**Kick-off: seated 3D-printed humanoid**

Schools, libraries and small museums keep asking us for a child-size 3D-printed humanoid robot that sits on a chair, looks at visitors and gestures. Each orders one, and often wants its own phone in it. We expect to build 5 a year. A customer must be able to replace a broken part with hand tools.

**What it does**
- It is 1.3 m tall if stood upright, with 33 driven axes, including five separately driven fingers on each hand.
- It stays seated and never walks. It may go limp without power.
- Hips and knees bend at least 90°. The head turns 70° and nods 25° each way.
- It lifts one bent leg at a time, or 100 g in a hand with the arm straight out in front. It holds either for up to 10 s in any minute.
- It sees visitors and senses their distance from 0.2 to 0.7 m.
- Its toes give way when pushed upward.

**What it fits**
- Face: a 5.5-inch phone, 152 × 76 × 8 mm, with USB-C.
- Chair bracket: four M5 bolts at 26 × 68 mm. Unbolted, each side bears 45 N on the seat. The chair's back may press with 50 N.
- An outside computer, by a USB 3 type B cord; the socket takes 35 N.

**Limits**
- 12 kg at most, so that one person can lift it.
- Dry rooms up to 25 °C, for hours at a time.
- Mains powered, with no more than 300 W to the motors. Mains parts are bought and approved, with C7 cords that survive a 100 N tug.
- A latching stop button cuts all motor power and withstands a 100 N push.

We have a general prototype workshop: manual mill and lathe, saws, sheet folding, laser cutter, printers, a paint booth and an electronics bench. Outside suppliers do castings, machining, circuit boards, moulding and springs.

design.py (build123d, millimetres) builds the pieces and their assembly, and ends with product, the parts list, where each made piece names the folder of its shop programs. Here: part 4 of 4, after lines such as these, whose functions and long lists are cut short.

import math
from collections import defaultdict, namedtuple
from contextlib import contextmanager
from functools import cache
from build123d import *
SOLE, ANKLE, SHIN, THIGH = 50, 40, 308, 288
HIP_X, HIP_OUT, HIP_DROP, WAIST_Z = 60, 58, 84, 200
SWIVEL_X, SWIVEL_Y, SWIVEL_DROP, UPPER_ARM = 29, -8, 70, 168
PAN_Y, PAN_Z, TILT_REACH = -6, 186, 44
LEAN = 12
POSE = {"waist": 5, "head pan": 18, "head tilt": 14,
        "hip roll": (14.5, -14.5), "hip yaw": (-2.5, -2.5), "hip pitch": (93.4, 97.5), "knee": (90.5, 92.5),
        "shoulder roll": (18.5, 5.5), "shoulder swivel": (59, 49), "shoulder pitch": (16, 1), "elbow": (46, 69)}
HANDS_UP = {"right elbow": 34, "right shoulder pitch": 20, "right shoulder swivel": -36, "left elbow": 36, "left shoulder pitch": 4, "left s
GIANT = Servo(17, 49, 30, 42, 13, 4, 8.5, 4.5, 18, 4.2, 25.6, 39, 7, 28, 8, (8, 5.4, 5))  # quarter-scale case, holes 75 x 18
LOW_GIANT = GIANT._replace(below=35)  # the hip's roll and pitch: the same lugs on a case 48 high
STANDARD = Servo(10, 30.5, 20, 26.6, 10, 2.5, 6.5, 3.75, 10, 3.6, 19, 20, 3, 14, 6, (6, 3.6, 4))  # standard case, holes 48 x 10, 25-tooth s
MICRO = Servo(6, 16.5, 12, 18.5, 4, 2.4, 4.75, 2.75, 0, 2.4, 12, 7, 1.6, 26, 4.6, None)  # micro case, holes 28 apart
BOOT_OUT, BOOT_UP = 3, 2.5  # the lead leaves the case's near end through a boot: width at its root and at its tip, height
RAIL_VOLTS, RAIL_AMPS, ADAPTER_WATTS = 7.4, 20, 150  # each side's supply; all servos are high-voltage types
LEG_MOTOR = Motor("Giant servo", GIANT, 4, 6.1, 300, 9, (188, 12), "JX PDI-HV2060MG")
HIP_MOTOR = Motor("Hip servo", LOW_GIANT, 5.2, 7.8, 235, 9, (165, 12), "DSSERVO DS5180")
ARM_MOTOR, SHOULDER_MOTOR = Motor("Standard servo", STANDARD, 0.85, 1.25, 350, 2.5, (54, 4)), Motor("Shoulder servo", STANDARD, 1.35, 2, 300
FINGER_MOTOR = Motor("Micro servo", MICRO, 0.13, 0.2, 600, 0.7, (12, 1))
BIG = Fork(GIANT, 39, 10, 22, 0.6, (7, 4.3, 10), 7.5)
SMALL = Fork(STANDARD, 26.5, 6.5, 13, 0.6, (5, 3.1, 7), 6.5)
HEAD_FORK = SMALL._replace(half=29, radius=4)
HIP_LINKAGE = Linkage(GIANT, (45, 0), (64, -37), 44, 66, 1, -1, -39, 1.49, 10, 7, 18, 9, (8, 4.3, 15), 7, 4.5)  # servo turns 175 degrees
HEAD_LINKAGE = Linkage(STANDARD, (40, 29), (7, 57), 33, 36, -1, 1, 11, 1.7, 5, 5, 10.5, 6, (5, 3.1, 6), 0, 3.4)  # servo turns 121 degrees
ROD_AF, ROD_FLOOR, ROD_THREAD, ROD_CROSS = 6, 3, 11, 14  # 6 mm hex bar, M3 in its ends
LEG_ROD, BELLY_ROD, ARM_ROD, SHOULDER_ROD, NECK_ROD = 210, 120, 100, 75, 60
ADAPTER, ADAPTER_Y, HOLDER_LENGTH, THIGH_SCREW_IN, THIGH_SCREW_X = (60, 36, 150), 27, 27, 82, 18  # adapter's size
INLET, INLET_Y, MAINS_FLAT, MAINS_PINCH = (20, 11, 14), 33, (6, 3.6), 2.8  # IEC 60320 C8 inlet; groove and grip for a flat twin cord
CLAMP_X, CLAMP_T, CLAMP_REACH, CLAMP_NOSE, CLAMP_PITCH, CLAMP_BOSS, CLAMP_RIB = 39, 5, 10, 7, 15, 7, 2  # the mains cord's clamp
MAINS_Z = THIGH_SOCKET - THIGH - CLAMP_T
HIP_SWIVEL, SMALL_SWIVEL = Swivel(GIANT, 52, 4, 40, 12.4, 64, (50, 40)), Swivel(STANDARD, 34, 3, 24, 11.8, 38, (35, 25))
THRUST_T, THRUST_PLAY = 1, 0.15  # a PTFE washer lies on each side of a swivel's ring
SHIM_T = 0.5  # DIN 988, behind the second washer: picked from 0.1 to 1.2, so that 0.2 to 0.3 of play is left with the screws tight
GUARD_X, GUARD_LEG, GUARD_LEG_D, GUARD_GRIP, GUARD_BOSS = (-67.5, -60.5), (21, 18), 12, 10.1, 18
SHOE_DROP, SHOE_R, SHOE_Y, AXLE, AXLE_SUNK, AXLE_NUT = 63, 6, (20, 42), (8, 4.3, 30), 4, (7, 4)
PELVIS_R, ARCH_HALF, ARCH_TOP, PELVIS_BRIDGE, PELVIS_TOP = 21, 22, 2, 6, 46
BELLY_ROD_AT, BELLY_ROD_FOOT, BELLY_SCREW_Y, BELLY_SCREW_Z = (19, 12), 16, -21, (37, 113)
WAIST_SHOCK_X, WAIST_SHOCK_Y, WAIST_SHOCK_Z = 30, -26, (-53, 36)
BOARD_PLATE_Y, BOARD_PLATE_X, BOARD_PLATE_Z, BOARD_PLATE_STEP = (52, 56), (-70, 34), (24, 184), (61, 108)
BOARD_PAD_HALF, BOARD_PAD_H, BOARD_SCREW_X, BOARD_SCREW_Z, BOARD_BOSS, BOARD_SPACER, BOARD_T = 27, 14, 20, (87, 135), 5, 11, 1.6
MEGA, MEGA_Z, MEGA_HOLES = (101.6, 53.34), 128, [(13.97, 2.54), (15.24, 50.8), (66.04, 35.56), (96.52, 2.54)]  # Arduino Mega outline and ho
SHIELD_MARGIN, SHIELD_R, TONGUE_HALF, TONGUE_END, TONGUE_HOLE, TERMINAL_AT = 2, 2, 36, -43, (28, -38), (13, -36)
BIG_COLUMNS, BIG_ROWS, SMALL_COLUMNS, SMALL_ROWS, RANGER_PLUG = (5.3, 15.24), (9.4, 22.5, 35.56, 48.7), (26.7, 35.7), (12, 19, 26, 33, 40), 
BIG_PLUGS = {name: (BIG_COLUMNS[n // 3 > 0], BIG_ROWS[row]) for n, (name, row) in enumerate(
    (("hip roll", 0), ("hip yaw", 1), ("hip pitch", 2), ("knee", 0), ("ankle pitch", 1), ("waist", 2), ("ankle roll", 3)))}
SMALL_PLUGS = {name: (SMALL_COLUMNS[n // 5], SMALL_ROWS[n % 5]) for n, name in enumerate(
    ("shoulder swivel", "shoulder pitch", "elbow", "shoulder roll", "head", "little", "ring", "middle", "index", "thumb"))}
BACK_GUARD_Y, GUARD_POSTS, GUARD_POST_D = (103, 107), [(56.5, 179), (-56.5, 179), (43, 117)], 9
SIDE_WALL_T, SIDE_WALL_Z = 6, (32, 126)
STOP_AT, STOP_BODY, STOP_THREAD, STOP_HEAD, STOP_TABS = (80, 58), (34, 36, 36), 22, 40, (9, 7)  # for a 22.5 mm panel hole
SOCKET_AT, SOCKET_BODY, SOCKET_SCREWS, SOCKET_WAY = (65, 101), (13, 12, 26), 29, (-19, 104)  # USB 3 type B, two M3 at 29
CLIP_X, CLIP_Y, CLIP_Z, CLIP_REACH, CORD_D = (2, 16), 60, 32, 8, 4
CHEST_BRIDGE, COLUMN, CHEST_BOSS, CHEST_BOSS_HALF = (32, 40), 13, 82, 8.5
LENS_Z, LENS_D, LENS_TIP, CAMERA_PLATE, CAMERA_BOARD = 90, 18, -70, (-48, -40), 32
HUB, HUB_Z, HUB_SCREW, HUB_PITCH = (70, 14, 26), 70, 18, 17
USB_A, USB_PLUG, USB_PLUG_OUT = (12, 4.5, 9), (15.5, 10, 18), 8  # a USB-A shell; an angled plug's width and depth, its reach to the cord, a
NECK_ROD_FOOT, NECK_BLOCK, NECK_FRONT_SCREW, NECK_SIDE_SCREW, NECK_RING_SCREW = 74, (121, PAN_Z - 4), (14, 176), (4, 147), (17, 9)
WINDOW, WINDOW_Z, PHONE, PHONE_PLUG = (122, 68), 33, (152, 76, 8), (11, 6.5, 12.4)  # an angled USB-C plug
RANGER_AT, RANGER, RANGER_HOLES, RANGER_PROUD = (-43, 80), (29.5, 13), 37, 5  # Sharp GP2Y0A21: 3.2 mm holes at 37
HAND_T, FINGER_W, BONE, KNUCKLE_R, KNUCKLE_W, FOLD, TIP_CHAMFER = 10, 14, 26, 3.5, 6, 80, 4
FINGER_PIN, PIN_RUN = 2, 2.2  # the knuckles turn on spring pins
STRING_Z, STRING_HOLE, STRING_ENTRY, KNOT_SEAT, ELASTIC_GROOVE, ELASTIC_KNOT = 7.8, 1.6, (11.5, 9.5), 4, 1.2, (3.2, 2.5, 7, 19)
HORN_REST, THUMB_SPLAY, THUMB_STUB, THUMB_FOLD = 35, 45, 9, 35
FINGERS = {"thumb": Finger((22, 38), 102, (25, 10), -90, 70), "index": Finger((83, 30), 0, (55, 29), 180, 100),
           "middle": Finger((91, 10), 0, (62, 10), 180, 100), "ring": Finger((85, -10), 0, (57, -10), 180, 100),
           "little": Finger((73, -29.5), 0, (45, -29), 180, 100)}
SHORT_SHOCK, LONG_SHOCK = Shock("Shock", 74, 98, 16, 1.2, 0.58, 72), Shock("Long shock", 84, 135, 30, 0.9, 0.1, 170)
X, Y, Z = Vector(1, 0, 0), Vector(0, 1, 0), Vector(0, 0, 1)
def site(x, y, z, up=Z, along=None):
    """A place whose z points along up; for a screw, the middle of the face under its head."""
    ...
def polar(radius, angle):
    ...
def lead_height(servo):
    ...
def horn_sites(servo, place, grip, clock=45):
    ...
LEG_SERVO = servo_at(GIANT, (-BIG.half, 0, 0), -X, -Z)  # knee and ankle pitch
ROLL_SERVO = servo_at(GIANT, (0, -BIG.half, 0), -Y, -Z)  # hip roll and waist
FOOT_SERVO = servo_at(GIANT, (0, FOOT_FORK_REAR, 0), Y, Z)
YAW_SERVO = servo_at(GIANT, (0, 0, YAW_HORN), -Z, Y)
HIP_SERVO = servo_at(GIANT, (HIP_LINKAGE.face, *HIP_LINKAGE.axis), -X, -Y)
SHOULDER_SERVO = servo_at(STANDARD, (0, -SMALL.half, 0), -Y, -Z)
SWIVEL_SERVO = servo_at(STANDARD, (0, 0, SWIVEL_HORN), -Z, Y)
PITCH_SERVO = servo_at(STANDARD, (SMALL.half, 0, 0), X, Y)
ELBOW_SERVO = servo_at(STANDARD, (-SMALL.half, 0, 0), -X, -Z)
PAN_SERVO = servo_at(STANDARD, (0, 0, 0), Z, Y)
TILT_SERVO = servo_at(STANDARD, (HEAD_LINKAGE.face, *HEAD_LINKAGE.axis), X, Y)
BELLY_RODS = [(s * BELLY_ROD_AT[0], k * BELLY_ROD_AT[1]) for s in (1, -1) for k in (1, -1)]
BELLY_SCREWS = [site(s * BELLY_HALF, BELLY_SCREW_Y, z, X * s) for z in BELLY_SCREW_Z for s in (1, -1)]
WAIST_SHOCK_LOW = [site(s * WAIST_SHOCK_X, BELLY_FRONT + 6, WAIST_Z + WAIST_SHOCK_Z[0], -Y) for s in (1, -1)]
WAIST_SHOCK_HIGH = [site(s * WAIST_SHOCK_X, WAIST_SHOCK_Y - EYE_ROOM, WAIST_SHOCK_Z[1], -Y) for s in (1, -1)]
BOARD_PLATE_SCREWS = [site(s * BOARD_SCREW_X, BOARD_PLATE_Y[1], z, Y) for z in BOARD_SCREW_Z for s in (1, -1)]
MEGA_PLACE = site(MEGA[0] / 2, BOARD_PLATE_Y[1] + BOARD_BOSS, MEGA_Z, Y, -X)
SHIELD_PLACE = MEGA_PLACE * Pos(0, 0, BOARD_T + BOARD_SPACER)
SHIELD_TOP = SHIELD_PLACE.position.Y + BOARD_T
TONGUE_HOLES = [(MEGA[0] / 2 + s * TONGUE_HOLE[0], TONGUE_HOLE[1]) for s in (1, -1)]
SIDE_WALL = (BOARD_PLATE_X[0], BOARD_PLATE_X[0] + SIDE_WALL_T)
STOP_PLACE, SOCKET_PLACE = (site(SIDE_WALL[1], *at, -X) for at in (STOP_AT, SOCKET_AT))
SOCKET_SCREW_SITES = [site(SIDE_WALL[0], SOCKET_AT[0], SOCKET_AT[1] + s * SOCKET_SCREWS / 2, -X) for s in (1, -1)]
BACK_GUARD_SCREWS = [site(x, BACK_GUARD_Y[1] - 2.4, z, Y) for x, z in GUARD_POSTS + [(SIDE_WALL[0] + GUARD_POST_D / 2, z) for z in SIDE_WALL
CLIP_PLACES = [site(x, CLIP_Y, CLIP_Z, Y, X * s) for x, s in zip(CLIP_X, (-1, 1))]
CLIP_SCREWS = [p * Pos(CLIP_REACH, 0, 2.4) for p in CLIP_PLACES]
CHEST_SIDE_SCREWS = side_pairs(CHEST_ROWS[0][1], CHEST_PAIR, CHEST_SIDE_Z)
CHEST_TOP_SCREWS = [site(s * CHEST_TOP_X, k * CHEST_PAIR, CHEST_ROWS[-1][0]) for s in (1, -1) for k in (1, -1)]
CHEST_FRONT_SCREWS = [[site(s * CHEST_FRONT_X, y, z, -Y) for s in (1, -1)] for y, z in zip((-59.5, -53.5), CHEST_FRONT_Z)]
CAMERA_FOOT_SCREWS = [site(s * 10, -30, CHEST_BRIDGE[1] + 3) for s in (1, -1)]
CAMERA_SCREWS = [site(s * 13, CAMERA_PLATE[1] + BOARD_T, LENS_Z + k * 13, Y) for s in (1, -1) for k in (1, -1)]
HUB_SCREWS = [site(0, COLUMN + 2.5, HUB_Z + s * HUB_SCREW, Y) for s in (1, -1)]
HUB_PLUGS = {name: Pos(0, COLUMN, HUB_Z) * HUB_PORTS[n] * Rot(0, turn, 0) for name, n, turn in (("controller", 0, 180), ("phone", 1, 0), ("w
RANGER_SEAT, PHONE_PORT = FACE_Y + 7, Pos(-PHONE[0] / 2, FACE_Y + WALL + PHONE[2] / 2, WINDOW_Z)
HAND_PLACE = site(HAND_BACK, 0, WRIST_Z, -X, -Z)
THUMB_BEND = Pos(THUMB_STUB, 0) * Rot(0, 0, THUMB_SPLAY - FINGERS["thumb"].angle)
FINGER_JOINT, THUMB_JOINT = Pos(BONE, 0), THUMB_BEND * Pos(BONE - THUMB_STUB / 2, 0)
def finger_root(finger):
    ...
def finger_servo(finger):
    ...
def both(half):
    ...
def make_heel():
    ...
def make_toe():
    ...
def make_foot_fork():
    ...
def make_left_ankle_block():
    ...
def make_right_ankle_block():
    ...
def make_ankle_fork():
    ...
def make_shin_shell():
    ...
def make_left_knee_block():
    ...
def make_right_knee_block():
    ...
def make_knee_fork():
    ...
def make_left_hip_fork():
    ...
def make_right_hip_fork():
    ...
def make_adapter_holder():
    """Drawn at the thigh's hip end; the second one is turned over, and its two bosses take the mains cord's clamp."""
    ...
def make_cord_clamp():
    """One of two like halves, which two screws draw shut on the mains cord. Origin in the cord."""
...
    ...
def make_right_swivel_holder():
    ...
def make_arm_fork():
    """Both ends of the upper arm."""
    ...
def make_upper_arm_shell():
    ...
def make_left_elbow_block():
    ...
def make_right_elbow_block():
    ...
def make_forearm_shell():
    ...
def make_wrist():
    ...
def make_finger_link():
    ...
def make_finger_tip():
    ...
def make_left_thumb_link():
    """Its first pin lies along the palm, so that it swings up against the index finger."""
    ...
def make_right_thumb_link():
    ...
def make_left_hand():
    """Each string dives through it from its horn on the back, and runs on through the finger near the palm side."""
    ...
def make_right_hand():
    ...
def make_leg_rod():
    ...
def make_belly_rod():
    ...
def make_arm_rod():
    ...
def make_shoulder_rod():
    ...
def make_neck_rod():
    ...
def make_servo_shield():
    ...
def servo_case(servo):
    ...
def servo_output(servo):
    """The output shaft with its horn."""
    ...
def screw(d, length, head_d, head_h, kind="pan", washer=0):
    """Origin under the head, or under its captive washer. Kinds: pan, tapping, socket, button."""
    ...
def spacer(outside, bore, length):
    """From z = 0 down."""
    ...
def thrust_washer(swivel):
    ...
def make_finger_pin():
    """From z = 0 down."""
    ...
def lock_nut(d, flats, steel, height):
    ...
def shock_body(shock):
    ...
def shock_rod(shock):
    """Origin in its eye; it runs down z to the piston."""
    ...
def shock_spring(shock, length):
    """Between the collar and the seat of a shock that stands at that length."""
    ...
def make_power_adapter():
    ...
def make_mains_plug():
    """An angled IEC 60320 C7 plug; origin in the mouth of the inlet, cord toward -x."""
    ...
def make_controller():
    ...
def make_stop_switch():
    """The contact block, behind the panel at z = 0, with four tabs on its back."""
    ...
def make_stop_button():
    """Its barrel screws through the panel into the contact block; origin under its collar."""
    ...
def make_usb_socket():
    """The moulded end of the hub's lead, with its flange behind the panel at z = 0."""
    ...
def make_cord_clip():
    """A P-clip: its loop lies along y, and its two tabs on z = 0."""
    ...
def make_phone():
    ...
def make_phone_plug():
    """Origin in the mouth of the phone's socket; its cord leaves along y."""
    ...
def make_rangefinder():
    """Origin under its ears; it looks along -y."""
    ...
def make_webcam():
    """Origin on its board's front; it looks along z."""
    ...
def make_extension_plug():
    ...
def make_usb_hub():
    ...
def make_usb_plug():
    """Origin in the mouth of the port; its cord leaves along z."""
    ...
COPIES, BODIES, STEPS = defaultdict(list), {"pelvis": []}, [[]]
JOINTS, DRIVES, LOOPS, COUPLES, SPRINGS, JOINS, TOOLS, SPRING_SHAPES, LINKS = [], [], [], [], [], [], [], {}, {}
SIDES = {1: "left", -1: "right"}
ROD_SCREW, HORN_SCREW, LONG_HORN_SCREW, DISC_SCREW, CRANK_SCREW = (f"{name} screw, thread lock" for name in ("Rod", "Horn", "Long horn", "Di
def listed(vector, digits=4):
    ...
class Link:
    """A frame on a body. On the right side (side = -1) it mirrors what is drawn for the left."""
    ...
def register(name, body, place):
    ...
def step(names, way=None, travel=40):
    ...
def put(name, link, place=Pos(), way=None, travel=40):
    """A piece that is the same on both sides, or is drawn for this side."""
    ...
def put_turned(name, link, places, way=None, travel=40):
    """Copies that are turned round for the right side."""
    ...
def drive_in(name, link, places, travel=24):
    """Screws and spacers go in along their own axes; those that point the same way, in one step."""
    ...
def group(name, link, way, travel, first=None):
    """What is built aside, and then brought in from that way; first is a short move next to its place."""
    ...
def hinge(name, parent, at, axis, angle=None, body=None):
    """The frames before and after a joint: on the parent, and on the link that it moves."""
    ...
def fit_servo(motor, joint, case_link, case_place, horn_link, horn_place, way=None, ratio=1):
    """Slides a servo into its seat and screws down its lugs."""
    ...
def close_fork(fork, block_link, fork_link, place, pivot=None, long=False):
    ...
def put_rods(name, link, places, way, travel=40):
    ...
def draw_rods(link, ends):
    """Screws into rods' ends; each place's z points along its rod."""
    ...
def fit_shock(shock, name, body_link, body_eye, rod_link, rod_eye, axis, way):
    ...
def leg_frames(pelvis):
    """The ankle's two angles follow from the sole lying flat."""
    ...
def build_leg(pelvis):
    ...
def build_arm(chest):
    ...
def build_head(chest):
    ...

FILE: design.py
def build_robot():
    tilted = Rot(-LEAN, 0, 0)
    seat = SOLE - leg_frames(Link("pelvis", tilted))[-1].frame.position.Z
    JOINTS.clear()
    pelvis = LINKS["pelvis"] = Link("pelvis", Pos(0, 0, seat) * tilted)
    on_belly, chest = hinge("waist", pelvis, (0, 0, WAIST_Z), Y, body="chest")

    put("Pelvis", pelvis)
    feet = [site(x, y, BELLY_ROD_FOOT) for x, y in BELLY_RODS]
    put_rods("Belly rod", pelvis, feet, Z)
    draw_rods(pelvis, feet)
    put("Belly block", pelvis, way=Z, travel=50)
    draw_rods(pelvis, [site(x, y, BELLY_ROD_FOOT + BELLY_ROD, -Z) for x, y in BELLY_RODS])
    fit_servo(LEG_MOTOR, chest.joint, on_belly, ROLL_SERVO, chest, ROLL_SERVO)
    with group("chest frame", chest, Z, 60):
        put("Chest frame", chest)
        put_rods("Neck rod", chest, [Pos(0, 0, NECK_ROD_FOOT)], Z, 50)
        drive_in(ROD_SCREW, chest, [site(0, 0, NECK_ROD_FOOT - ROD_FLOOR, -Z)], 60)
    close_fork(BIG, on_belly, chest, ROLL_SERVO, long=True)
    for s, side in SIDES.items():
        fit_shock(SHORT_SHOCK, f"{side} waist", on_belly, (s * WAIST_SHOCK_X, WAIST_SHOCK_Y, WAIST_SHOCK_Z[0]),
                  chest, (s * WAIST_SHOCK_X, WAIST_SHOCK_Y, WAIST_SHOCK_Z[1]), Y, pelvis.way(-Y))
    drive_in("Small pivot screw", chest, WAIST_SHOCK_HIGH)
    put("Belly plate", pelvis, way=-Y)
    drive_in("Long screw", pelvis, WAIST_SHOCK_LOW)
    put("Belly shell", pelvis, way=-Y, travel=45)
    drive_in("Shell screw", pelvis, BELLY_SCREWS)

    put("Board plate", pelvis, way=Y)
    drive_in("Small pivot screw", pelvis, BOARD_PLATE_SCREWS)
    put_turned("Stop switch", pelvis, [STOP_PLACE], Y, 50)
    drive_in("Stop button", pelvis, [STOP_PLACE * Pos(0, 0, SIDE_WALL_T)])
    put_turned("USB socket", pelvis, [SOCKET_PLACE], X, 8)
    drive_in(HORN_SCREW, pelvis, SOCKET_SCREW_SITES)
    put_turned("Cord clip", pelvis, CLIP_PLACES, Y)
    drive_in("Shell screw", pelvis, CLIP_SCREWS)
    put_turned("Controller", pelvis, [MEGA_PLACE], Y)
    drive_in("Board spacer", pelvis, [SHIELD_PLACE * Pos(x, y) for x, y in MEGA_HOLES])
    put_turned("Servo shield", pelvis, [SHIELD_PLACE], Y)
    drive_in("Extra long screw", pelvis, [SHIELD_PLACE * Pos(x, y, BOARD_T) for x, y in MEGA_HOLES], 30)
    drive_in("Shell screw", pelvis, [SHIELD_PLACE * Pos(x, y, BOARD_T) for x, y in TONGUE_HOLES])
    put("Back guard", pelvis, way=Y)
    drive_in("Shell screw", pelvis, BACK_GUARD_SCREWS)

    for s in SIDES:
        build_leg(pelvis.facing(s))
    for s in SIDES:
        build_arm(chest.facing(s))
    with group("camera", chest, Z, 20):
        put("Camera mount", chest)
        put_turned("Webcam", chest, [site(0, CAMERA_PLATE[1], LENS_Z, -Y)], Y)
        drive_in("Micro screw", chest, CAMERA_SCREWS)
    drive_in("Shell screw", chest, CAMERA_FOOT_SCREWS)
    hub = put("USB hub", chest, Pos(0, COLUMN, HUB_Z), Y)
    drive_in("Shell screw", chest, HUB_SCREWS)
    JOINS.extend([plug, hub, "press"] for plug in put_turned("USB plug", chest, HUB_PLUGS.values(), Y, 15))
    put("Chest front shell", chest, way=-Y, travel=75)
    put("Chest back shell", chest, way=Y, travel=75)
    drive_in("Shell screw", chest, CHEST_SIDE_SCREWS + CHEST_TOP_SCREWS)
    drive_in("Extra long screw", chest, CHEST_FRONT_SCREWS[0])
    drive_in("Small pivot screw", chest, CHEST_FRONT_SCREWS[1])
    build_head(chest)


# ======== Cables. A run is a list of (link, point, direction or None); lead k of a bundle lies k pitches along the bundle's spread
# Each lead is one run from its socket to its load. Its plug on the shield, its ties and the extension plugs inside the shells are left out

LEAD_PITCH, LEAD_BEND, LANE_Y = 2.4, 7.8, BACK_GUARD_Y[0] - 3.5
ORANGE = {"d": 2.2, "cores": 3, "finish": "#c8692c plastic"}  # a servo's own lead: 0.5 mm2 on the giant ones
STRIPED = {"d": 2.2, "cores": 3, "finish": "#b9a5a2 plastic"}  # extension lead, 0.75 mm2
THIN = STRIPED | {"d": 1.7}  # to a finger or the rangefinder
# The finger leads whose extension plugs hang in the open: over the shoulder, beside the chest and under the arm; at which point, counted back from the upper arm's mouth
FINGER_LEAD_PLUGS = {1: {"index": -4, "middle": -7, "little": -6}, -1: {"index": -4, "middle": -7, "ring": -4, "little": -6}}
USB_CORD, SUPPLY_CORD = {"d": 3, "cores": 4, "finish": "black rubber"}, {"d": CORD_D, "cores": 2, "finish": "black rubber"}  # flat twin, 2 x 2.5 mm2
MAINS_CORD = {"d": 3.5, "cores": 2, "finish": "black rubber"}  # flat twin, 2 x 0.75 mm2
STRING, ELASTIC = {"d": 0.5, "finish": "white cord"}, {"d": 1, "finish": "black rubber"}  # the elastic cord is knotted in 20 % short, and pulls 1.5 N


def run(link, *points, k=0, spread=X):
    return [(link, Vector(p) + Vector(spread) * k * LEAD_PITCH, None) for p in points]


def run_in(link, place, *points):
    return run(link, *[(place * Pos(p)).position for p in points])


def aimed(link, *stations, place=Pos()):
    """Points that the cable passes in a given direction."""
    return [(link, (place * Pos(p)).position, (place * Pos(way)).position - place.position) for p, way in stations]


def cable(route, kind):
    """Where no direction is given, it leaves and arrives along its first and last stretch, and bends evenly between its points."""
    points = [link.point(p) for link, p, _ in route]
    chords = [b - a for a, b in zip(points, points[1:])]
    even = [chords[0], *[a.normalized() * b.length + b.normalized() * a.length for a, b in zip(chords, chords[1:])], chords[-1]]
    ways = [way if given is None else link.way(given) for (link, _, given), way in zip(route, even)]
    return kind | {"through": [[link.body, listed(p, 2), listed(way.normalized())] for (link, _, _), p, way in zip(route, points, ways)]}


def plugged(route, n, outward=X):
    """The plug and socket of an extension lead, at the route's point n."""
    link, (before, at, after) = route[n][0], (on.point(p) for on, p, _ in route[n - 1:n + 2])
    way = ((at - before).normalized() * (after - at).length + (after - at).normalized() * (at - before).length).normalized()
    step([register("Extension plug", link.body, site(*at, way, way.cross(Y)))], link.way(outward), 30)
    return route


def into_boot(link, servo, place, turn, radius=LEAD_BEND):
    """A lead's last stretch: a quarter bend from that side into the servo's boot."""
    along, tip = Plane(place).x_dir, (place * Pos(-servo.near - BOOT_OUT, 0, lead_height(servo))).position
    return aimed(link, (tip + (turn - along) * radius, -turn), (tip, along))


def from_plug(back, at, way, k):
    """Up from a plug on the shield, and round into lane k beside it, under the guard. Returns that run, and the lane's x."""
    x, z, lane = at[0], MEGA_Z + at[1], at[0] + k * LEAD_PITCH
    return aimed(back, ((x, SHIELD_TOP, z), Y), ((x, LANE_Y - 11, z), Y), ((lane, LANE_Y, z + way * 11), Z * way)), lane


def over_plate(back, chest, at, k):
    """From a plug over the board plate's top edge, and up into the chest."""
    start, x = from_plug(back, at, 1, k)
    top, wide = BOARD_PLATE_Z[1] + 6, max(x, PELVIS_R + 2)
    return start + aimed(back, ((x, LANE_Y - 9, max(top, start[-1][1].Z + 9)), -Y)) + run(back, (wide, 57, top + 1)) + run(chest, (wide + 3, 44, 6))


def round_plate(back, at, k):
    """From a plug round the board plate's side edge."""
    x, z = at[0], MEGA_Z + at[1]
    return aimed(back, ((x, SHIELD_TOP, z), Y), ((x, LANE_Y - 11, z), Y), ((x + 11, LANE_Y, z), X)) + run(back, (62, 93, 146), (70, 62, 140), k=k, spread=Z)


def finger_cables(forearm, name):
    """Its string from the horn to the tip, and its elastic cord from the palm to the tip."""
    finger, joint, thumb = FINGERS[name], f"{SIDES[forearm.side]} {name}", name == "thumb"
    horn, link, tip = (Link(f"{joint} {part}", forearm.frame, forearm.side) for part in ("horn", "link", "tip"))
    root, (back, turn), low = HAND_PLACE * finger_root(finger), STRING_ENTRY, ELASTIC_GROOVE / 2
    second = root * (THUMB_JOINT if thumb else FINGER_JOINT)

    def along(z, end):
        bend = run_in(link, root, (THUMB_STUB - 1.5, 0, z)) + run_in(link, root * THUMB_BEND, (1.5, 0, z), (4, 0, z)) if thumb else []
        return run_in(link, root, (4, 0, z)) + bend + run_in(link, second, (-4, 0, z)) + run_in(tip, second, (4, 0, z), (end, 0, z))

    knot = run_in(horn, HAND_PLACE * finger_servo(finger), (*polar(-MICRO.circle / 2, HORN_REST), MICRO.horn_top - MICRO.horn_t))
    dive = run_in(forearm, root, (-back, 0, 0.5), (-turn - 0.4, 0, STRING_Z - 1.5), (1.5 - turn, 0, STRING_Z - 0.1), (-4, 0, STRING_Z))
    mouth = (root * Pos(-back, 0, -1)).position
    return [cable(knot + run(forearm, mouth + (knot[0][1] - mouth).normalized() * 1.5) + dive + along(STRING_Z, BONE - KNOT_SEAT), STRING),
            cable(run_in(forearm, root, (-ELASTIC_KNOT[2], 0, low), (-4, 0, low)) + along(low, ELASTIC_KNOT[3]), ELASTIC)]


def over_palm(forearm, finger):
    """A finger servo's lead: from the wrist between the cases, and round into the near end of its own."""
    (x, y), z, near = finger.servo, -lead_height(MICRO), MICRO.near
    if finger.angle:
        return run_in(forearm, HAND_PLACE, (4, 12, z + 2)) + aimed(forearm, ((x - 7, y + near + 7, z), X), ((x, y + near, z), -Y), place=HAND_PLACE)
    lane = Vector(x + near, math.copysign(19.7, y), z + (4.8 if abs(y) < 20 else -4.6))
    across = Vector(x + near, y, z) - lane
    return (run_in(forearm, HAND_PLACE, (6, lane.Y / 2, z + 1), (20, lane.Y, (z + 3 * lane.Z) / 4))
            + aimed(forearm, (lane, X), (lane + across / 2 + X * across.length / 2, across), (lane + across, -X), place=HAND_PLACE))

def arm_cables(side):
    back, chest = LINKS["pelvis"].facing(side), LINKS["chest"].facing(side)
    shoulder, swivel, upper, forearm = (LINKS[f"{SIDES[side]} {name}"] for name in ("shoulder block", "swivel", "upper arm", "forearm"))
    holder, crook = swivel.shifted(0, 0, -SWIVEL_DROP), Pos(0, 0, -UPPER_ARM) * Rot(-POSE["elbow"][side < 0] / 2, 0, 0)

    def out_of_slot(name, lane, k):
        return (over_plate(back, chest, SMALL_PLUGS[name], lane) + run(chest, (42, 38, 50), (41, 31, 86), k=k / 2, spread=Y)
                + run(chest, (41.5, 14, 100), (50, 2, 104), (60, 0, 107.5), k=k, spread=Y))

    def over_shoulder(name, lane, k):
        return out_of_slot(name, lane, k) + run(chest, (82, 0, 132), (110, -2, 159 + 4 * k * (side > 0)), k=k, spread=Y) + run(shoulder, (30, -20, 25 + 4 * side), (54, -29, -6), k=k, spread=Y)

    leads = [cable(out_of_slot("shoulder roll", 1, 2.5) + run(chest, (72, 9, 126), (80, 17, 146)) + run(shoulder, (-22, 16, 22)) + into_boot(shoulder, STANDARD, SHOULDER_SERVO, -X), ORANGE),
             cable(out_of_slot("shoulder swivel", -2, -2.5) + run(chest, (68, -12, 114), (76, -32, 106), (100, -48, 94))
                   + run(shoulder, (16, -42, -32), (28, -31, -14)) + into_boot(shoulder, STANDARD, Pos(SWIVEL_X, SWIVEL_Y) * SWIVEL_SERVO, -Z), ORANGE),
             cable(over_shoulder("shoulder pitch", -1, 0.5) + run(holder, (30, -24, 34), (4, -36, 34), (-13, -23, 20)) + into_boot(holder, STANDARD, PITCH_SERVO, Z), ORANGE),
             cable(over_shoulder("elbow", 0, 1.5) + plugged(run(upper, (44, 22, 12), (36, 26, -32), (40, 40, -68), (34, 42, -104), (23, 36, -138)), 3)
                   + aimed(forearm, ((15.5, 16.5, 29.5), -Z)) + into_boot(forearm, STANDARD, ELBOW_SERVO, Y), ORANGE)]
    for n, (name, finger) in enumerate(FINGERS.items()):
        k = n - 2
        if n < 2:  # over the shoulder's front
            route = (out_of_slot(name, 2 - n, n - 1.5) + run(chest, (82, -4, 132), (104, -14, 154), k=n, spread=Y) + run(shoulder, (6, -38, 17), (10, -52, -25), k=n)
                     + run(upper, (0, -38, 5), (0, -19, -24), k=-k))
        else:  # a slack loop under the arm
            droop = (-14, -80)[side < 0] - (6, -10)[side < 0] * k
            route = (round_plate(back, SMALL_PLUGS[name], k) + run(back, (63, 32, 158), k=k, spread=Y) + run(chest, (52, 22, 0), (48, 19, 36), k=k)
                     + run(chest, (57, 13.5, 50), (73, 12.5, 51), k=k, spread=Z) + run(chest, (88, 6, 34), k=k, spread=Y)
                     + run(chest, (94, -8, droop + 18), (108, -26, droop), k=k, spread=-Y)
                     + run(upper, (-6, -50, -60), (0, -36, -26), (0, -26, -19), (0, -18, -25), k=-k))
        if name in FINGER_LEAD_PLUGS[side]:
            plugged(route, FINGER_LEAD_PLUGS[side][name], -Y)
        route += run(upper, (0, -15, -42), (0, -15, -122), (0, -17, -133), (0, -24, -142), k=-k)
        route += run(upper, *[(crook * Pos(0, y, z)).position for y, z in ((-47, 8), (-56, 5.5), (-56, -5.5), (-47, -8))], k=-k)  # slack for the straight elbow
        route += run(forearm, (0, -24, -27), (0, -16.5, -36), (0, -14, -48), (-3, -12, -80), k=-k) + run(forearm, (-11.5, 0, -118), (-12, 0, -152), k=-k, spread=Y)
        leads += [cable(route + over_palm(forearm, finger), THIN), *finger_cables(forearm, name)]
    return leads


def leg_cables(side):
    back, middle = LINKS["pelvis"].facing(side), LINKS["pelvis"]
    hip, yaw, thigh, shin, ankle = (LINKS[f"{SIDES[side]} {name}"] for name in ("hip block", "hip bracket", "thigh", "shin", "ankle"))
    bracket = yaw.shifted(0, 0, -HIP_DROP)

    def down_back(name, k):
        """Down under the guard, and in a slack loop toward the hip."""
        start, x = from_plug(back, BIG_PLUGS[name], -1, k)
        return start + run(back, (x, LANE_Y, 100), (x, LANE_Y, 36), (x + 8, LANE_Y, -4), (x + 36, 96, -20))

    def to_knee(name, k):
        return (down_back(name, k) + run(hip, (22, 92, -40), k=k) + run(bracket, (4, 79, -16), (26, 40, -22), k=k) + run(thigh, (37, 32, -20), (39, INLET_Y, -56), (39, INLET_Y, -76), (39, INLET_Y, -96), k=k, spread=Y)
                + run(thigh, (38, 2, -145), k=k, spread=Y) + run(thigh, (32.5, -16, -190), (32.5, -15.5, -233), k=k) + run(thigh, (39, -17, -246.5), (54, -16, -251), k=k, spread=Z)
                + run(thigh, (66, -10, -270 - 2 * k), (68, 14, -290 - 3 * k)))

    def to_ankle(name, k):
        return to_knee(name, k) + run(shin, (50, 16, -42), (31, 21.5, -55), (27, 21, -88), (18, 21, -190), (18, 23.8, -262), (19, 24, -278), k=k)

    clip, tab = CLIP_X[side > 0], STOP_AT[0] + side * STOP_TABS[0]
    clip_y, tabs, low, high = CLIP_Y + CORD_D / 2 + 1.2, SIDE_WALL[1] + STOP_BODY[2], STOP_AT[1] - STOP_TABS[1], STOP_AT[1] + STOP_TABS[1]
    x, y, z = side * TERMINAL_AT[0], SHIELD_TOP + 5, MEGA_Z + TERMINAL_AT[1] - 6
    return [cable(down_back("hip roll", -1) + run(hip, (26, 66, 10), (26, 38, 24)) + into_boot(hip, LOW_GIANT, ROLL_SERVO, X), ORANGE),
            cable(down_back("hip yaw", 0) + run(hip, (46, 78, -20), (76, 58, -22), (77, 20, 0), (78, -14, 15)) + into_boot(hip, GIANT, Pos(HIP_OUT, 0) * YAW_SERVO, X), ORANGE),
            cable(down_back("hip pitch", 1) + run(hip, (22, 100, -64), (44, 84, -44)) + run(bracket, (12, 73, 32)) + into_boot(bracket, LOW_GIANT, HIP_SERVO, Z), ORANGE),
            cable(to_knee("knee", -1) + run(shin, (48, 20, -34), (30, 21, -18), (23.6, 19, 14)) + into_boot(shin, GIANT, LEG_SERVO, Y), ORANGE),
            cable(to_ankle("ankle pitch", 1) + run(ankle, (21, 39, 6), (29, 34, -9), (32, 22, -3), (24.5, 18.5, 16)) + into_boot(ankle, GIANT, LEG_SERVO, Y), STRIPED),
            cable(to_ankle("ankle roll", 0) + run(ankle, (24, 48, 8), (36, 52, -22), (22, 26, -53)) + into_boot(ankle, GIANT, Pos(0, 0, -ANKLE) * FOOT_SERVO, X, 6.6), STRIPED),
            cable(run(thigh, (0, 30, (ADAPTER[2] - THIGH) / 2), (0, 30, -56), (2, 30, -25)) + run(bracket, (0, 48, -27), (-8, 86, -16)) + run(hip, (20, 104, -56)) + run(back, (42, 86, -26))
                  + aimed(middle, ((clip, clip_y, CLIP_Z - 12), Z), ((clip, clip_y, CLIP_Z + 4), Z), ((tabs + 8, tab, low), -X), ((tabs, tab, low), -X)), SUPPLY_CORD),
            cable(aimed(middle, ((tabs, tab, high), X), ((x, y, z), Z)), SUPPLY_CORD),
            cable(run(thigh.facing(1), (-26, INLET_Y, MAINS_Z), (-CLAMP_X - CLAMP_REACH - 4, INLET_Y, MAINS_Z)), MAINS_CORD)]


def cables():
    back, chest, head = LINKS["pelvis"], LINKS["chest"], LINKS["head"]
    base, neck = LINKS["head base"].shifted(0, 0, SMALL_SWIVEL.height + HEAD_FORK.radius), Pos(0, PAN_Y, PAN_Z)

    def up_neck(at, lane, k):
        return over_plate(back.facing(-1), chest.facing(-1), at, lane) + run(chest.facing(-1), (20, 46, 48), (16, 43, 92), (15, 25, 108), (15, 21, 124), k=k)

    def port(name):
        return aimed(chest, ((0, USB_PLUG_OUT, USB_PLUG[2]), Z), place=HUB_PLUGS[name])

    def round_pan(k):
        """Out of the neck, half round the pan axis under the base, and up between its arms."""
        return (run(chest, (-14 - 2 * k, 25, 165), (-14 - 1.5 * k, 25, 181), (-21 - 1.5 * k, 20, 192), (-26.5 - 3 * k, 4, 192))
                + run(base, (-27 - 2 * k, -12, -9), (-19 - 2 * k, -26, -8), (-16 - 2.5 * k, -33, 3), (-24 - 2.5 * k, -29, 13)))

    (x, y, z), socket = (PHONE_PORT * Pos(3.5 - PHONE_PLUG[0], 12)).position, SIDE_WALL[1] + SOCKET_BODY[2]
    waist, _ = from_plug(back, BIG_PLUGS["waist"], 1, 2)
    return [*[c for side in SIDES for c in arm_cables(side) + leg_cables(side)],
            cable(waist + run(back, (22, 94, 189), (23, 76, 193), (25, 54, 193), (29, 34, 204), (23, 24, 222))
                  + into_boot(back, GIANT, Pos(0, 0, WAIST_Z) * ROLL_SERVO, X), ORANGE),
            cable(over_plate(back, chest, SMALL_PLUGS["head"], 2) + run(chest, (26, 44, 48), (19, 44, 90), (17, 24, 104), (17, -6, 102), (8, -22, 105), (0, -25.5, 118), (0, -25.5, 128))
                  + into_boot(chest, STANDARD, neck * PAN_SERVO, -Z), ORANGE),
            cable(up_neck(SMALL_PLUGS["head"], 2, 0) + round_pan(0)[:-1] + into_boot(base.shifted(0, -TILT_REACH, 0), STANDARD, TILT_SERVO, -Z), ORANGE),
            cable(up_neck(RANGER_PLUG, 0, 1) + round_pan(1) + run(head, (-44, -12, 20), (-46, -6, 55), (-43, -14, 77), (RANGER_AT[0], -27, RANGER_AT[1]),
                                                                 (RANGER_AT[0], RANGER_SEAT + 1.5, RANGER_AT[1])), THIN),
            cable(port("phone") + run(chest, (-12, 29, 102), (-16.5, 19.5, 114), (-18, 18, 128))
                  + round_pan(2) + run(head, (-50, -14, 8), (-64, -4, 27), (x + 6, -6, z)) + aimed(head, ((x, y, z), -Y)), USB_CORD),
            cable(port("webcam") + aimed(chest, ((25.5, 22, 101), -Y)) + run(chest, (25, 6, 100), (21, -12, 96), (7, -26, LENS_Z), (4, CAMERA_PLATE[1] + 6, LENS_Z)), USB_CORD),
            cable(aimed(chest, ((-26, COLUMN + 7, HUB_Z - HUB[2] / 2), -Z)) + run(chest, (-26.5, 25, 36), (-30, 37, 12))  # the hub's own lead
                  + run(back, (-34, 44, 165), (-33, 44, 130), (-24, 43, 113), (SOCKET_WAY[0], 53, SOCKET_WAY[1] + 1), (socket + 11, SOCKET_AT[0] - 1.5, SOCKET_AT[1] + 0.5), (socket, *SOCKET_AT)), USB_CORD),
            cable(port("controller") + run(chest, (-32, 32, 35), (-43, 17, 21), (-48, -5, 11), (-44, -30, 0))  # too long, so it is wound round the belly
                  + run(back, (-36, -42, 160), (-12, -43, 120), (18, -42, 84), (37, -26, 74), (38, 15, 70), (22, 36, 66), (-22, 36, 62), (-37, 15, 59), (-37, -28, 56), (-20, -42, 58),
                        (20, -42, 68), (40, -26, 78), (52, 15, 96), (78, 54, 125), (84, 68, 154), (70, 68, 166), (56.8, 68, 166)), USB_CORD)]


def copies(name, piece):
    return [place * piece for place in COPIES[name]]


if __name__ == "__main__":
    build_robot()
    wiring = cables()
    assembly = Compound(children=[
        *copies("Pelvis", make_pelvis()),  # Pelvis
        *copies("Belly block", make_belly_block()),  # Belly block
        *copies("Belly plate", make_belly_plate()),  # Belly plate
        *copies("Board plate", make_board_plate()),  # Board plate
        *copies("Back guard", make_back_guard()),  # Back guard
        *copies("Chest frame", make_chest_frame()),  # Chest frame
        *copies("Camera mount", make_camera_mount()),  # Camera mount
        *copies("Neck block", make_neck_block()),  # Neck block
        *copies("Neck ring", make_neck_ring()),  # Neck ring
        *copies("Swivel disc", make_swivel_disc()),  # Swivel disc
        *copies("Head base", make_head_base()),  # Head base
        *copies("Screen mount", make_screen_mount()),  # Screen mount
        *copies("Shoulder fork", make_shoulder_fork()),  # Shoulder fork
        *copies("Left shoulder block", make_left_shoulder_block()),  # Left shoulder block
        *copies("Right shoulder block", make_right_shoulder_block()),  # Right shoulder block
        *copies("Left shoulder ring", make_left_shoulder_ring()),  # Left shoulder ring
        *copies("Right shoulder ring", make_right_shoulder_ring()),  # Right shoulder ring
        *copies("Left swivel holder", make_left_swivel_holder()),  # Left swivel holder
        *copies("Right swivel holder", make_right_swivel_holder()),  # Right swivel holder
        *copies("Arm fork", make_arm_fork()),  # Arm fork
        *copies("Left elbow block", make_left_elbow_block()),  # Left elbow block
        *copies("Right elbow block", make_right_elbow_block()),  # Right elbow block
        *copies("Wrist", make_wrist()),  # Wrist
        *copies("Left hip block", make_left_hip_block()),  # Left hip block
        *copies("Right hip block", make_right_hip_block()),  # Right hip block
        *copies("Hip disc", make_hip_disc()),  # Hip disc
        *copies("Hip ring", make_hip_ring()),  # Hip ring
        *copies("Left hip bracket", make_left_hip_bracket()),  # Left hip bracket
        *copies("Right hip bracket", make_right_hip_bracket()),  # Right hip bracket
        *copies("Left hip guard", make_left_hip_guard()),  # Left hip guard
        *copies("Right hip guard", make_right_hip_guard()),  # Right hip guard
        *copies("Hip crank", make_hip_crank()),  # Hip crank
        *copies("Hip link", make_hip_link()),  # Hip link
        *copies("Left hip fork", make_left_hip_fork()),  # Left hip fork
        *copies("Right hip fork", make_right_hip_fork()),  # Right hip fork
        *copies("Adapter holder", make_adapter_holder()),  # Adapter holder
        *copies("Cord clamp", make_cord_clamp()),  # Cord clamp
        *copies("Knee fork", make_knee_fork()),  # Knee fork
        *copies("Left knee block", make_left_knee_block()),  # Left knee block
        *copies("Right knee block", make_right_knee_block()),  # Right knee block
        *copies("Ankle fork", make_ankle_fork()),  # Ankle fork
        *copies("Left ankle block", make_left_ankle_block()),  # Left ankle block
        *copies("Right ankle block", make_right_ankle_block()),  # Right ankle block
        *copies("Foot fork", make_foot_fork()),  # Foot fork
        *copies("Face shell", make_face_shell()),  # Face shell
        *copies("Head ring shell", make_head_ring_shell()),  # Head ring shell
        *copies("Head back shell", make_head_back_shell()),  # Head back shell
        *copies("Neck shell", make_neck_shell()),  # Neck shell
        *copies("Chest front shell", make_chest_front_shell()),  # Chest front shell
        *copies("Chest back shell", make_chest_back_shell()),  # Chest back shell
        *copies("Belly shell", make_belly_shell()),  # Belly shell
        *copies("Upper arm shell", make_upper_arm_shell()),  # Upper arm shell
        *copies("Forearm shell", make_forearm_shell()),  # Forearm shell
        *copies("Thigh front shell", make_thigh_front_shell()),  # Thigh front shell
        *copies("Thigh back shell", make_thigh_back_shell()),  # Thigh back shell
        *copies("Shin shell", make_shin_shell()),  # Shin shell
        *copies("Left hand", make_left_hand()),  # Left hand
        *copies("Right hand", make_right_hand()),  # Right hand
        *copies("Left thumb link", make_left_thumb_link()),  # Left thumb link
        *copies("Right thumb link", make_right_thumb_link()),  # Right thumb link
        *copies("Finger link", make_finger_link()),  # Finger link
        *copies("Finger tip", make_finger_tip()),  # Finger tip
        *copies("Heel", make_heel()),  # Heel
        *copies("Toe", make_toe()),  # Toe
        *copies("Head crank", make_head_crank()),  # Head crank
        *copies("Head link", make_head_link()),  # Head link
        *copies("Leg rod", make_leg_rod()),  # Leg rod
        *copies("Belly rod", make_belly_rod()),  # Belly rod
        *copies("Arm rod", make_arm_rod()),  # Arm rod
        *copies("Shoulder rod", make_shoulder_rod()),  # Shoulder rod
        *copies("Neck rod", make_neck_rod()),  # Neck rod
        *copies("Servo shield", make_servo_shield()),  # Servo shield
        *copies("Controller", make_controller()),  # Controller
        *copies("Stop switch", make_stop_switch()),  # Stop switch
        *copies("Stop button", make_stop_button()),  # Stop button
        *copies("Power adapter", make_power_adapter()),  # Power adapter
        *copies("Mains plug", make_mains_plug()),  # Mains plug
        *copies("Phone", make_phone()),  # Phone
        *copies("Phone plug", make_phone_plug()),  # Phone plug
        *copies("Rangefinder", make_rangefinder()),  # Rangefinder
        *copies("Webcam", make_webcam()),  # Webcam
        *copies("USB hub", make_usb_hub()),  # USB hub
        *copies("USB plug", make_usb_plug()),  # USB plug
        *copies("USB socket", make_usb_socket()),  # USB socket
        *copies("Cord clip", make_cord_clip()),  # Cord clip
        *copies("Extension plug", make_extension_plug()),  # Extension plug
        *copies("Giant servo", servo_case(GIANT)),  # Giant servo
        *copies("Giant servo output", servo_output(GIANT)),  # Giant servo output
        *copies("Hip servo", servo_case(LOW_GIANT)),  # Hip servo
        *copies("Hip servo output", servo_output(LOW_GIANT)),  # Hip servo output
        *copies("Standard servo", servo_case(STANDARD)),  # Standard servo
        *copies("Standard servo output", servo_output(STANDARD)),  # Standard servo output
        *copies("Shoulder servo", servo_case(STANDARD)),  # Shoulder servo
        *copies("Shoulder servo output", servo_output(STANDARD)),  # Shoulder servo output
        *copies("Micro servo", servo_case(MICRO)),  # Micro servo
        *copies("Micro servo output", servo_output(MICRO)),  # Micro servo output
        *copies("Shock body", shock_body(SHORT_SHOCK)),  # Shock body
        *copies("Shock rod", shock_rod(SHORT_SHOCK)),  # Shock rod
        *copies("Long shock body", shock_body(LONG_SHOCK)),  # Long shock body
        *copies("Long shock rod", shock_rod(LONG_SHOCK)),  # Long shock rod
        *copies("Toe shock spring", shock_spring(*SPRING_SHAPES["Toe shock spring"])),  # Toe shock spring
        *copies("Left waist shock spring", shock_spring(*SPRING_SHAPES["Left waist shock spring"])),  # Left waist shock spring
        *copies("Right waist shock spring", shock_spring(*SPRING_SHAPES["Right waist shock spring"])),  # Right waist shock spring
        *copies("Left shoulder shock spring", shock_spring(*SPRING_SHAPES["Left shoulder shock spring"])),  # Left shoulder shock spring
        *copies("Right shoulder shock spring", shock_spring(*SPRING_SHAPES["Right shoulder shock spring"])),  # Right shoulder shock spring
        *copies("Pivot spacer", spacer(*BIG.bush)),  # Pivot spacer
        *copies("Small pivot spacer", spacer(*SMALL.bush)),  # Small pivot spacer
        *copies("Hip link spacer", spacer(*HIP_LINKAGE.bush)),  # Hip link spacer
        *copies("Head link spacer", spacer(*HEAD_LINKAGE.bush)),  # Head link spacer
        *copies("Hip axle", spacer(*AXLE)),  # Hip axle
        *copies("Hip thrust washer", thrust_washer(HIP_SWIVEL)),  # Hip thrust washer
        *copies("Thrust washer", thrust_washer(SMALL_SWIVEL)),  # Thrust washer
        *copies("Hip shim", spacer(*HIP_SWIVEL.shim, SHIM_T)),  # Hip shim
        *copies("Swivel shim", spacer(*SMALL_SWIVEL.shim, SHIM_T)),  # Swivel shim
        *copies("Finger pin", make_finger_pin()),  # Finger pin
        *copies("Hip link nut", lock_nut(4, 7, 3.2, 5)),  # Hip link nut
        *copies("Head link nut", lock_nut(3, 5.5, 2.4, 4)),  # Head link nut
        *copies("Board spacer", spacer(4.5, 3.1, BOARD_SPACER)),  # Board spacer
        *copies("Giant lug screw", screw(3.5, 13, 6.6, 2.6, "tapping", 7.5)),  # Giant lug screw
        *copies("Lug screw", screw(2.9, 9.5, 5.2, 2.1, "tapping", 7)),  # Lug screw
        *copies("Micro lug screw", screw(2.2, 9.5, 4.2, 1.83, "tapping")),  # Micro lug screw
        *copies("Micro screw", screw(2.2, 6.5, 4.2, 1.83, "tapping")),  # Micro screw
        *copies("Shell screw", screw(2.9, 9.5, 5.5, 2.41, "tapping")),  # Shell screw
        *copies("Small pivot screw", screw(2.9, 13, 5.5, 2.41, "tapping")),  # Small pivot screw
        *copies("Long screw", screw(2.9, 16, 5.5, 2.41, "tapping")),  # Long screw
        *copies("Extra long screw", screw(2.9, 22, 5.5, 2.41, "tapping")),  # Extra long screw
        *copies("Foot screw", screw(3.5, 13, 6.6, 2.9, "tapping")),  # Foot screw
        *copies("Pivot screw", screw(4.2, 19, 8, 3.49, "tapping")),  # Pivot screw
        *copies("Long pivot screw", screw(4.2, 25, 8, 3.49, "tapping")),  # Long pivot screw
        *copies("Horn screw, thread lock", screw(3, 10, 5.6, 2.4)),  # Horn screw, thread lock
        *copies("Giant horn screw", screw(3, 14, 5.6, 2.4)),  # Giant horn screw
        *copies("Long horn screw, thread lock", screw(3, 16, 5.6, 2.4)),  # Long horn screw, thread lock
        *copies("Crank screw, thread lock", screw(3, 8, 5.5, 3, "socket")),  # Crank screw, thread lock
        *copies("Head link screw", screw(3, 16, 5.5, 3, "socket", 7)),  # Head link screw
        *copies("Hip disc screw", screw(3, 25, 5.5, 3, "socket")),  # Hip disc screw
        *copies("Rod screw, thread lock", screw(3, 12, 5.5, 3, "socket")),  # Rod screw, thread lock
        *copies("Disc screw, thread lock", screw(3, 20, 5.5, 3, "socket")),  # Disc screw, thread lock
        *copies("Hip link screw", screw(4, 25, 7.6, 2.2, "button", 12)),  # Hip link screw
        *copies("Hip axle screw", screw(4, 40, 7.6, 2.2, "button", 9)),  # Hip axle screw
    ])

    BLUE, YELLOW, PURPLE, GREEN = "#3f9fcb plastic", "#d8d41e plastic", "#7757b5 plastic", "#2c9c2a plastic"

    prints = {
        BLUE: ["Pelvis", "Belly block", "Belly plate", "Board plate", "Back guard", "Chest frame", "Camera mount", "Neck block", "Neck ring", "Swivel disc",
            "Head base", "Screen mount", "Shoulder fork", "Left shoulder block", "Right shoulder block", "Left shoulder ring",
            "Right shoulder ring", "Left swivel holder", "Right swivel holder", "Arm fork", "Left elbow block", "Right elbow block", "Wrist",
            "Left hip block", "Right hip block", "Hip disc", "Hip ring", "Left hip bracket", "Right hip bracket", "Hip crank", "Hip link",
            "Left hip fork", "Right hip fork", "Knee fork", "Left knee block", "Right knee block", "Ankle fork", "Left ankle block",
            "Right ankle block", "Foot fork", "Left hip guard", "Right hip guard"],
        YELLOW: ["Face shell", "Head ring shell", "Head back shell", "Neck shell", "Chest front shell", "Chest back shell", "Belly shell",
            "Upper arm shell", "Forearm shell", "Thigh front shell", "Thigh back shell", "Shin shell"],
        PURPLE: ["Left hand", "Right hand", "Left thumb link", "Right thumb link", "Finger link", "Finger tip", "Heel", "Toe"],
        GREEN: ["Head crank", "Head link"],
    }

    def folder(name):
        return name.lower().replace(" ", "_")

    def servo_pieces(motor, size, finish, horn, horn_finish):
        servo, name = motor.servo, f"{size} hobby servo with potentiometer, {motor.model}, metal gears, {RAIL_VOLTS} V, {motor.peak} N m and at most {motor.amps} A at stall, with {horn}"
        tapped = [] if servo is MICRO else [{"male": False, "d": 3, "pitch": 0.5, "from": listed(p.position), "to": listed(p.position - Z * servo.horn_t)}
                                            for p in horn_sites(servo, Pos(), 0)]
        return {motor.name: {"bought": name, "finish": finish, "grams": motor.grams[0]},
                f"{motor.name} output": {"bought": name, "finish": horn_finish, "grams": motor.grams[1], "threads": tapped}}

    def thread(male, d, pitch, start, end, y=0):
        return {"male": male, "d": d, "pitch": pitch, "from": [0, y, start], "to": [0, y, end]}

    def washer_screw(kind, d, length, pitch, washer):
        return {"bought": f"{kind} screw {d} x {length} with captive washer {washer}", "material": "steel", "finish": "zinc steel", "threads": [thread(True, d, pitch, 0, -length)]}

    def shock_name(shock):
        return f"oil-filled coil-over shock absorber {shock.out} mm, for model cars, with spring {shock.rate} N/mm, {shock.free} long when free"

    def spacer_piece(outside, bore, length):
        return {"bought": f"round spacer {outside} x {bore} x {length}", "material": "brass", "finish": "nickel"}

    def grip(side, share):
        return {f"{side} {name} servo": share * finger.pull for name, finger in FINGERS.items()}

    def leg(side, *angles):
        return {f"{side} {axis}": angle for axis, angle in zip(("hip roll", "hip yaw", "hip pitch", "knee", "ankle pitch", "ankle roll"), angles or (0,) * 6)}

    def load(copy, newtons, link, at, way):
        return {"on": copy, "newtons": newtons, "way": listed(way), "at": listed(link.point(*at), 1)}

    pelvis, shoe = LINKS["pelvis"], Vector(sum(GUARD_X) / 2, sum(SHOE_Y) / 2, -SHOE_DROP).rotate(Axis.X, LEAN) - Z * HIP_DROP
    seated = {drive["joint"]: 0 for drive in DRIVES}

    product = {
        "name": "ASPIR v1 printed humanoid robot",
        "yearly": 5,
        "pieces": {
            **{name: {"folder": folder(name), "material": "PLA", "finish": colour} for colour, names in prints.items() for name in names},
            **{name: {"folder": folder(name), "material": "PETG", "finish": BLUE} for name in ("Adapter holder", "Cord clamp")},  # the adapter runs too warm for PLA
            **{name: {"folder": folder(name), "material": "aluminium 6061-T6", "finish": "aluminium"} for name in ("Leg rod", "Belly rod", "Arm rod", "Shoulder rod", "Neck rod")},
            "Servo shield": {"folder": "servo_shield", "material": "FR4", "finish": "#1d4f9c plastic"},
            **servo_pieces(LEG_MOTOR, "giant", "#47474a plastic", "nylon disc horn", "#e4e4e0 plastic"),
            **servo_pieces(HIP_MOTOR, "giant high-torque", "#47474a plastic", "nylon disc horn", "#e4e4e0 plastic"),
            **servo_pieces(ARM_MOTOR, "standard", "#232228 plastic", "aluminium disc horn", "aluminium"),
            **servo_pieces(SHOULDER_MOTOR, "standard high-torque", "#232228 plastic", "aluminium disc horn", "aluminium"),
            **servo_pieces(FINGER_MOTOR, "micro", "#e6e1d3 plastic", "horn", "white plastic"),
            **{f"{shock.name} {part}": {"bought": shock_name(shock), "material": "aluminium", "finish": "black paint", "grams": grams}
               for shock in (SHORT_SHOCK, LONG_SHOCK) for part, grams in (("body", 13), ("rod", 6))},
            **{name: {"bought": shock_name(shock), "material": "spring steel", "finish": "blackened steel"} for name, (shock, _) in SPRING_SHAPES.items()},
            "Controller": {"bought": "Arduino Mega 2560 controller board 5 V", "finish": "#0e6f80 plastic", "grams": 37},
            "Stop switch": {"bought": "two-pole contact block 20 A of a stop switch, with rear tabs", "finish": "black plastic", "grams": 35, "threads": [thread(False, STOP_THREAD, 1, 0, -10)]},
            "Stop button": {"bought": "latching mushroom stop button 22 mm", "finish": "#c0281e plastic", "grams": 20, "threads": [thread(True, STOP_THREAD, 1, -SIDE_WALL_T, -SIDE_WALL_T - 8)]},
            "Power adapter": {"bought": f"sealed power supply with mains inlet, set to {RAIL_VOLTS} V, {RAIL_AMPS} A {ADAPTER_WATTS} W", "finish": "black plastic", "grams": 450},
            "Mains plug": {"bought": "angled IEC 60320 C7 plug of a mains cord", "finish": "black plastic", "grams": 10},
            "Phone plug": {"bought": "angled plug of a USB-C cord", "finish": "black plastic", "grams": 2},
            "Phone": {"bought": "smartphone with 5.5-inch screen", "finish": "#f2f5f8 plastic", "grams": 160},
            "Rangefinder": {"bought": "infrared rangefinder sensor 5 V, 10 to 80 cm", "finish": "#17141a plastic", "grams": 5},
            "Webcam": {"bought": "USB webcam module 5 V with lens", "finish": "aluminium", "inside": "black plastic", "grams": 22},
            "Extension plug": {"bought": "plug and socket of a three-wire servo extension lead", "finish": "black plastic", "grams": 1},
            "USB hub": {"bought": "four-port USB 3 hub 5 V", "finish": "black plastic", "grams": 28},
            "USB plug": {"bought": "up- or down-angled plug of a USB-A cord", "finish": "black plastic", "grams": 4},
            "USB socket": {"bought": "USB 3 type B panel socket with screw flange and lead", "finish": "black plastic", "grams": 12,
                           "threads": [thread(False, 3, 0.5, 0, -6, y) for y in both(SOCKET_SCREWS / 2)]},
            "Cord clip": {"bought": f"P-clip for a flat cord {CORD_D} mm thick", "material": "PA6", "finish": "black plastic"},
            "Pivot spacer": spacer_piece(*BIG.bush), "Small pivot spacer": spacer_piece(*SMALL.bush),
            "Hip link spacer": spacer_piece(*HIP_LINKAGE.bush), "Head link spacer": spacer_piece(*HEAD_LINKAGE.bush),
            "Hip axle": spacer_piece(*AXLE),
            **{name: {"bought": f"thrust washer {swivel.hub_d} x {swivel.flange_d} x {THRUST_T}", "material": "PTFE", "finish": "white plastic"}
               for name, swivel in (("Hip thrust washer", HIP_SWIVEL), ("Thrust washer", SMALL_SWIVEL))},
            **{name: {"bought": f"shim ring {swivel.shim[1]} x {swivel.shim[0]} x {SHIM_T}, DIN 988, from a set of 0.1 to 1.2", "material": "steel", "finish": "steel"}
               for name, swivel in (("Hip shim", HIP_SWIVEL), ("Swivel shim", SMALL_SWIVEL))},
            "Finger pin": {"bought": f"coiled spring pin {FINGER_PIN} x {FINGER_W}, ISO 8750", "material": "spring steel", "finish": "blackened steel"},
            "Board spacer": {"bought": f"round spacer 4.5 x 3.1 x {BOARD_SPACER}", "material": "PA6", "finish": "white plastic"},
            "Giant lug screw": washer_screw("self-tapping pan", 3.5, 13, -1.3, 7.5), "Lug screw": washer_screw("self-tapping pan", 2.9, 9.5, -1.1, 7),
            "Head link screw": washer_screw("socket cap", 3, 16, 0.5, 7), "Hip link screw": washer_screw("button head", 4, 25, 0.7, 12),
            "Hip axle screw": washer_screw("button head", 4, 40, 0.7, 9),
            **{name: {"bought": size} for name, size in {
                "Micro screw": "TAPPING 2.2x6.5", "Micro lug screw": "TAPPING 2.2x9.5", "Shell screw": "TAPPING 2.9x9.5", "Small pivot screw": "TAPPING 2.9x13",
                "Long screw": "TAPPING 2.9x16", "Extra long screw": "TAPPING 2.9x22", "Foot screw": "TAPPING 3.5x13",
                "Pivot screw": "TAPPING 4.2x19", "Long pivot screw": "TAPPING 4.2x25", HORN_SCREW: "ISO7045 M3x10", "Giant horn screw": "ISO7045 M3x14", LONG_HORN_SCREW: "ISO7045 M3x16",
                CRANK_SCREW: "ISO4762 M3x8", ROD_SCREW: "ISO4762 M3x12", DISC_SCREW: "ISO4762 M3x20",
                "Hip disc screw": "ISO4762 M3x25", "Head link nut": "ISO10511 M3", "Hip link nut": "ISO10511 M4"}.items()},
        },
        "bodies": BODIES, "joins": JOINS, "joints": JOINTS, "loops": LOOPS, "couples": COUPLES, "springs": SPRINGS,
        # The shoulder's shock has a long, soft spring: 7 N fully out and 10 N with the arm down. It takes 0.3 to 0.5 N m off the roll servo
        "drives": DRIVES, "tools": TOOLS,
        # It neither walks nor balances. Four M5 bolts hold the pelvis on a chair's bracket, with the hip guards just off the seat; unbolted, it sits on those guards and its feet
        "stands": False, "mounted": ["Pelvis-1"],
        # Servo rails: left and right, 7.4 V, each from its own 20 A adapter through one 20 A pole of the stop switch, a 24 A terminal, a shunt and a transistor switch.
        #   Each servo has its own resettable fuse, which a blocked servo opens. Amperes held and tripped: giant 3 and 5, shoulder 1.25 and 2.5, standard 1.1 and 2.2, micro 0.25 and 0.5.
        #   The controller reads each rail's current (A10, A11) and voltage (A12, A13). It ramps every move, and times each servo's hold from the pose.
        #   None of its pins sees a rail: the amplifiers run on a 5 V regulator, the voltage is halved, and each switch has a level shifter.
        #   When a hold's time is up, or a side passes 18 A, or 12 A as a minute's mean, it sets the limb down; if the current then stays, it opens that side's switch (A14, A15).
        #   When the stop switch has cut a rail it ends the pulses, so that the servos stay limp on release; it then takes them up one at a time.
        # Logic rail: 5 V, 0.9 A, from the computer's USB 3 port through the socket and the hub; it stays on when the stop switch cuts the servos.
        # Each servo has its driver and potentiometer inside, and one three-wire lead (signal, 7.4 V, ground) with a keyed plug on the shield:
        #   giant servos (9 A at stall) JST VH, 10 A; the others (3 A at most) KK 254, 4 A.
        #   Left rail: D22 to D31 left arm and head pan, D48 to D53 left leg, A9 waist. Right rail: D32 to D41 right arm and head tilt, D42 to D47 right leg.
        # Rangefinder: logic rail, analogue input A8, one three-wire lead (signal, ground, 5 V) with a JST PH plug, which fits no servo's place.
        # Phone, webcam and controller: a USB cord each, with an angled plug at the hub.
        # A mains cord plugs into each double-insulated adapter and leaves the thigh's side through a clamp on the adapter's holder, clear of the knee; it is drawn that far.
        # Ten strings run from the micro servos' horns to the finger tips, and ten elastic cords along the fingers' backs.
        "cables": wiring,
        "order": STEPS[0],
        "show": [
            {"move": HANDS_UP, "seconds": 0.7},
            {"move": {"head pan": -55, "head tilt": -10, "waist": -12, "right shoulder pitch": 70, "right shoulder swivel": -75, "right shoulder roll": 30, **grip("right", 1),
                      **leg("left", -10, 6, 6, -30, 12, -10)}, "seconds": 1.2},
            {"move": {"head pan": 15, "head tilt": 5, "waist": 5, "right shoulder pitch": 30, "right shoulder swivel": -45, "right shoulder roll": 8, **grip("right", 0), **leg("left"),
                      "left shoulder swivel": -55, "left shoulder pitch": 55, "left shoulder roll": 20, **grip("left", 1)}, "seconds": 1.2},
            {"move": {"head pan": 35, "waist": 9, "left shoulder swivel": -80, "left shoulder roll": 35, "left elbow": 10, **grip("left", 0),
                      **leg("right", 5, -6, 2, -30, 11, 8)}, "seconds": 1.1},
            {"move": {"head pan": -18, "head tilt": -28, "left shoulder roll": 20, "left elbow": 50, "right elbow": 10, **leg("right")}, "seconds": 1},
            {"move": {**seated, **HANDS_UP}, "seconds": 0.8},
            {"move": seated, "seconds": 0.6},
        ],
        "spec": {"grams": 9000, "volts": RAIL_VOLTS, "watts": 2 * ADAPTER_WATTS,
                 "loads": [*[load(f"{name.capitalize()} hip guard-1", 45, LINKS[f"{name} hip bracket"], shoe, Z) for name in SIDES.values()],  # the seat
                           load("Back guard-1", 50, pelvis, (0, BACK_GUARD_Y[1], BOARD_PLATE_Z[1] - 6), -Y),  # the chair's back
                           load("Cord clamp-2", 100, LINKS["left thigh"], (-CLAMP_X, INLET_Y, MAINS_Z), LINKS["left thigh"].way(-X)),  # a tug on the mains cord
                           load("Stop button-1", 100, pelvis, (SIDE_WALL[0] - 29.5, *STOP_AT), pelvis.way(X)),
                           load("USB socket-1", 35, pelvis, (SIDE_WALL[0], *SOCKET_AT), pelvis.way(X))]},
    }
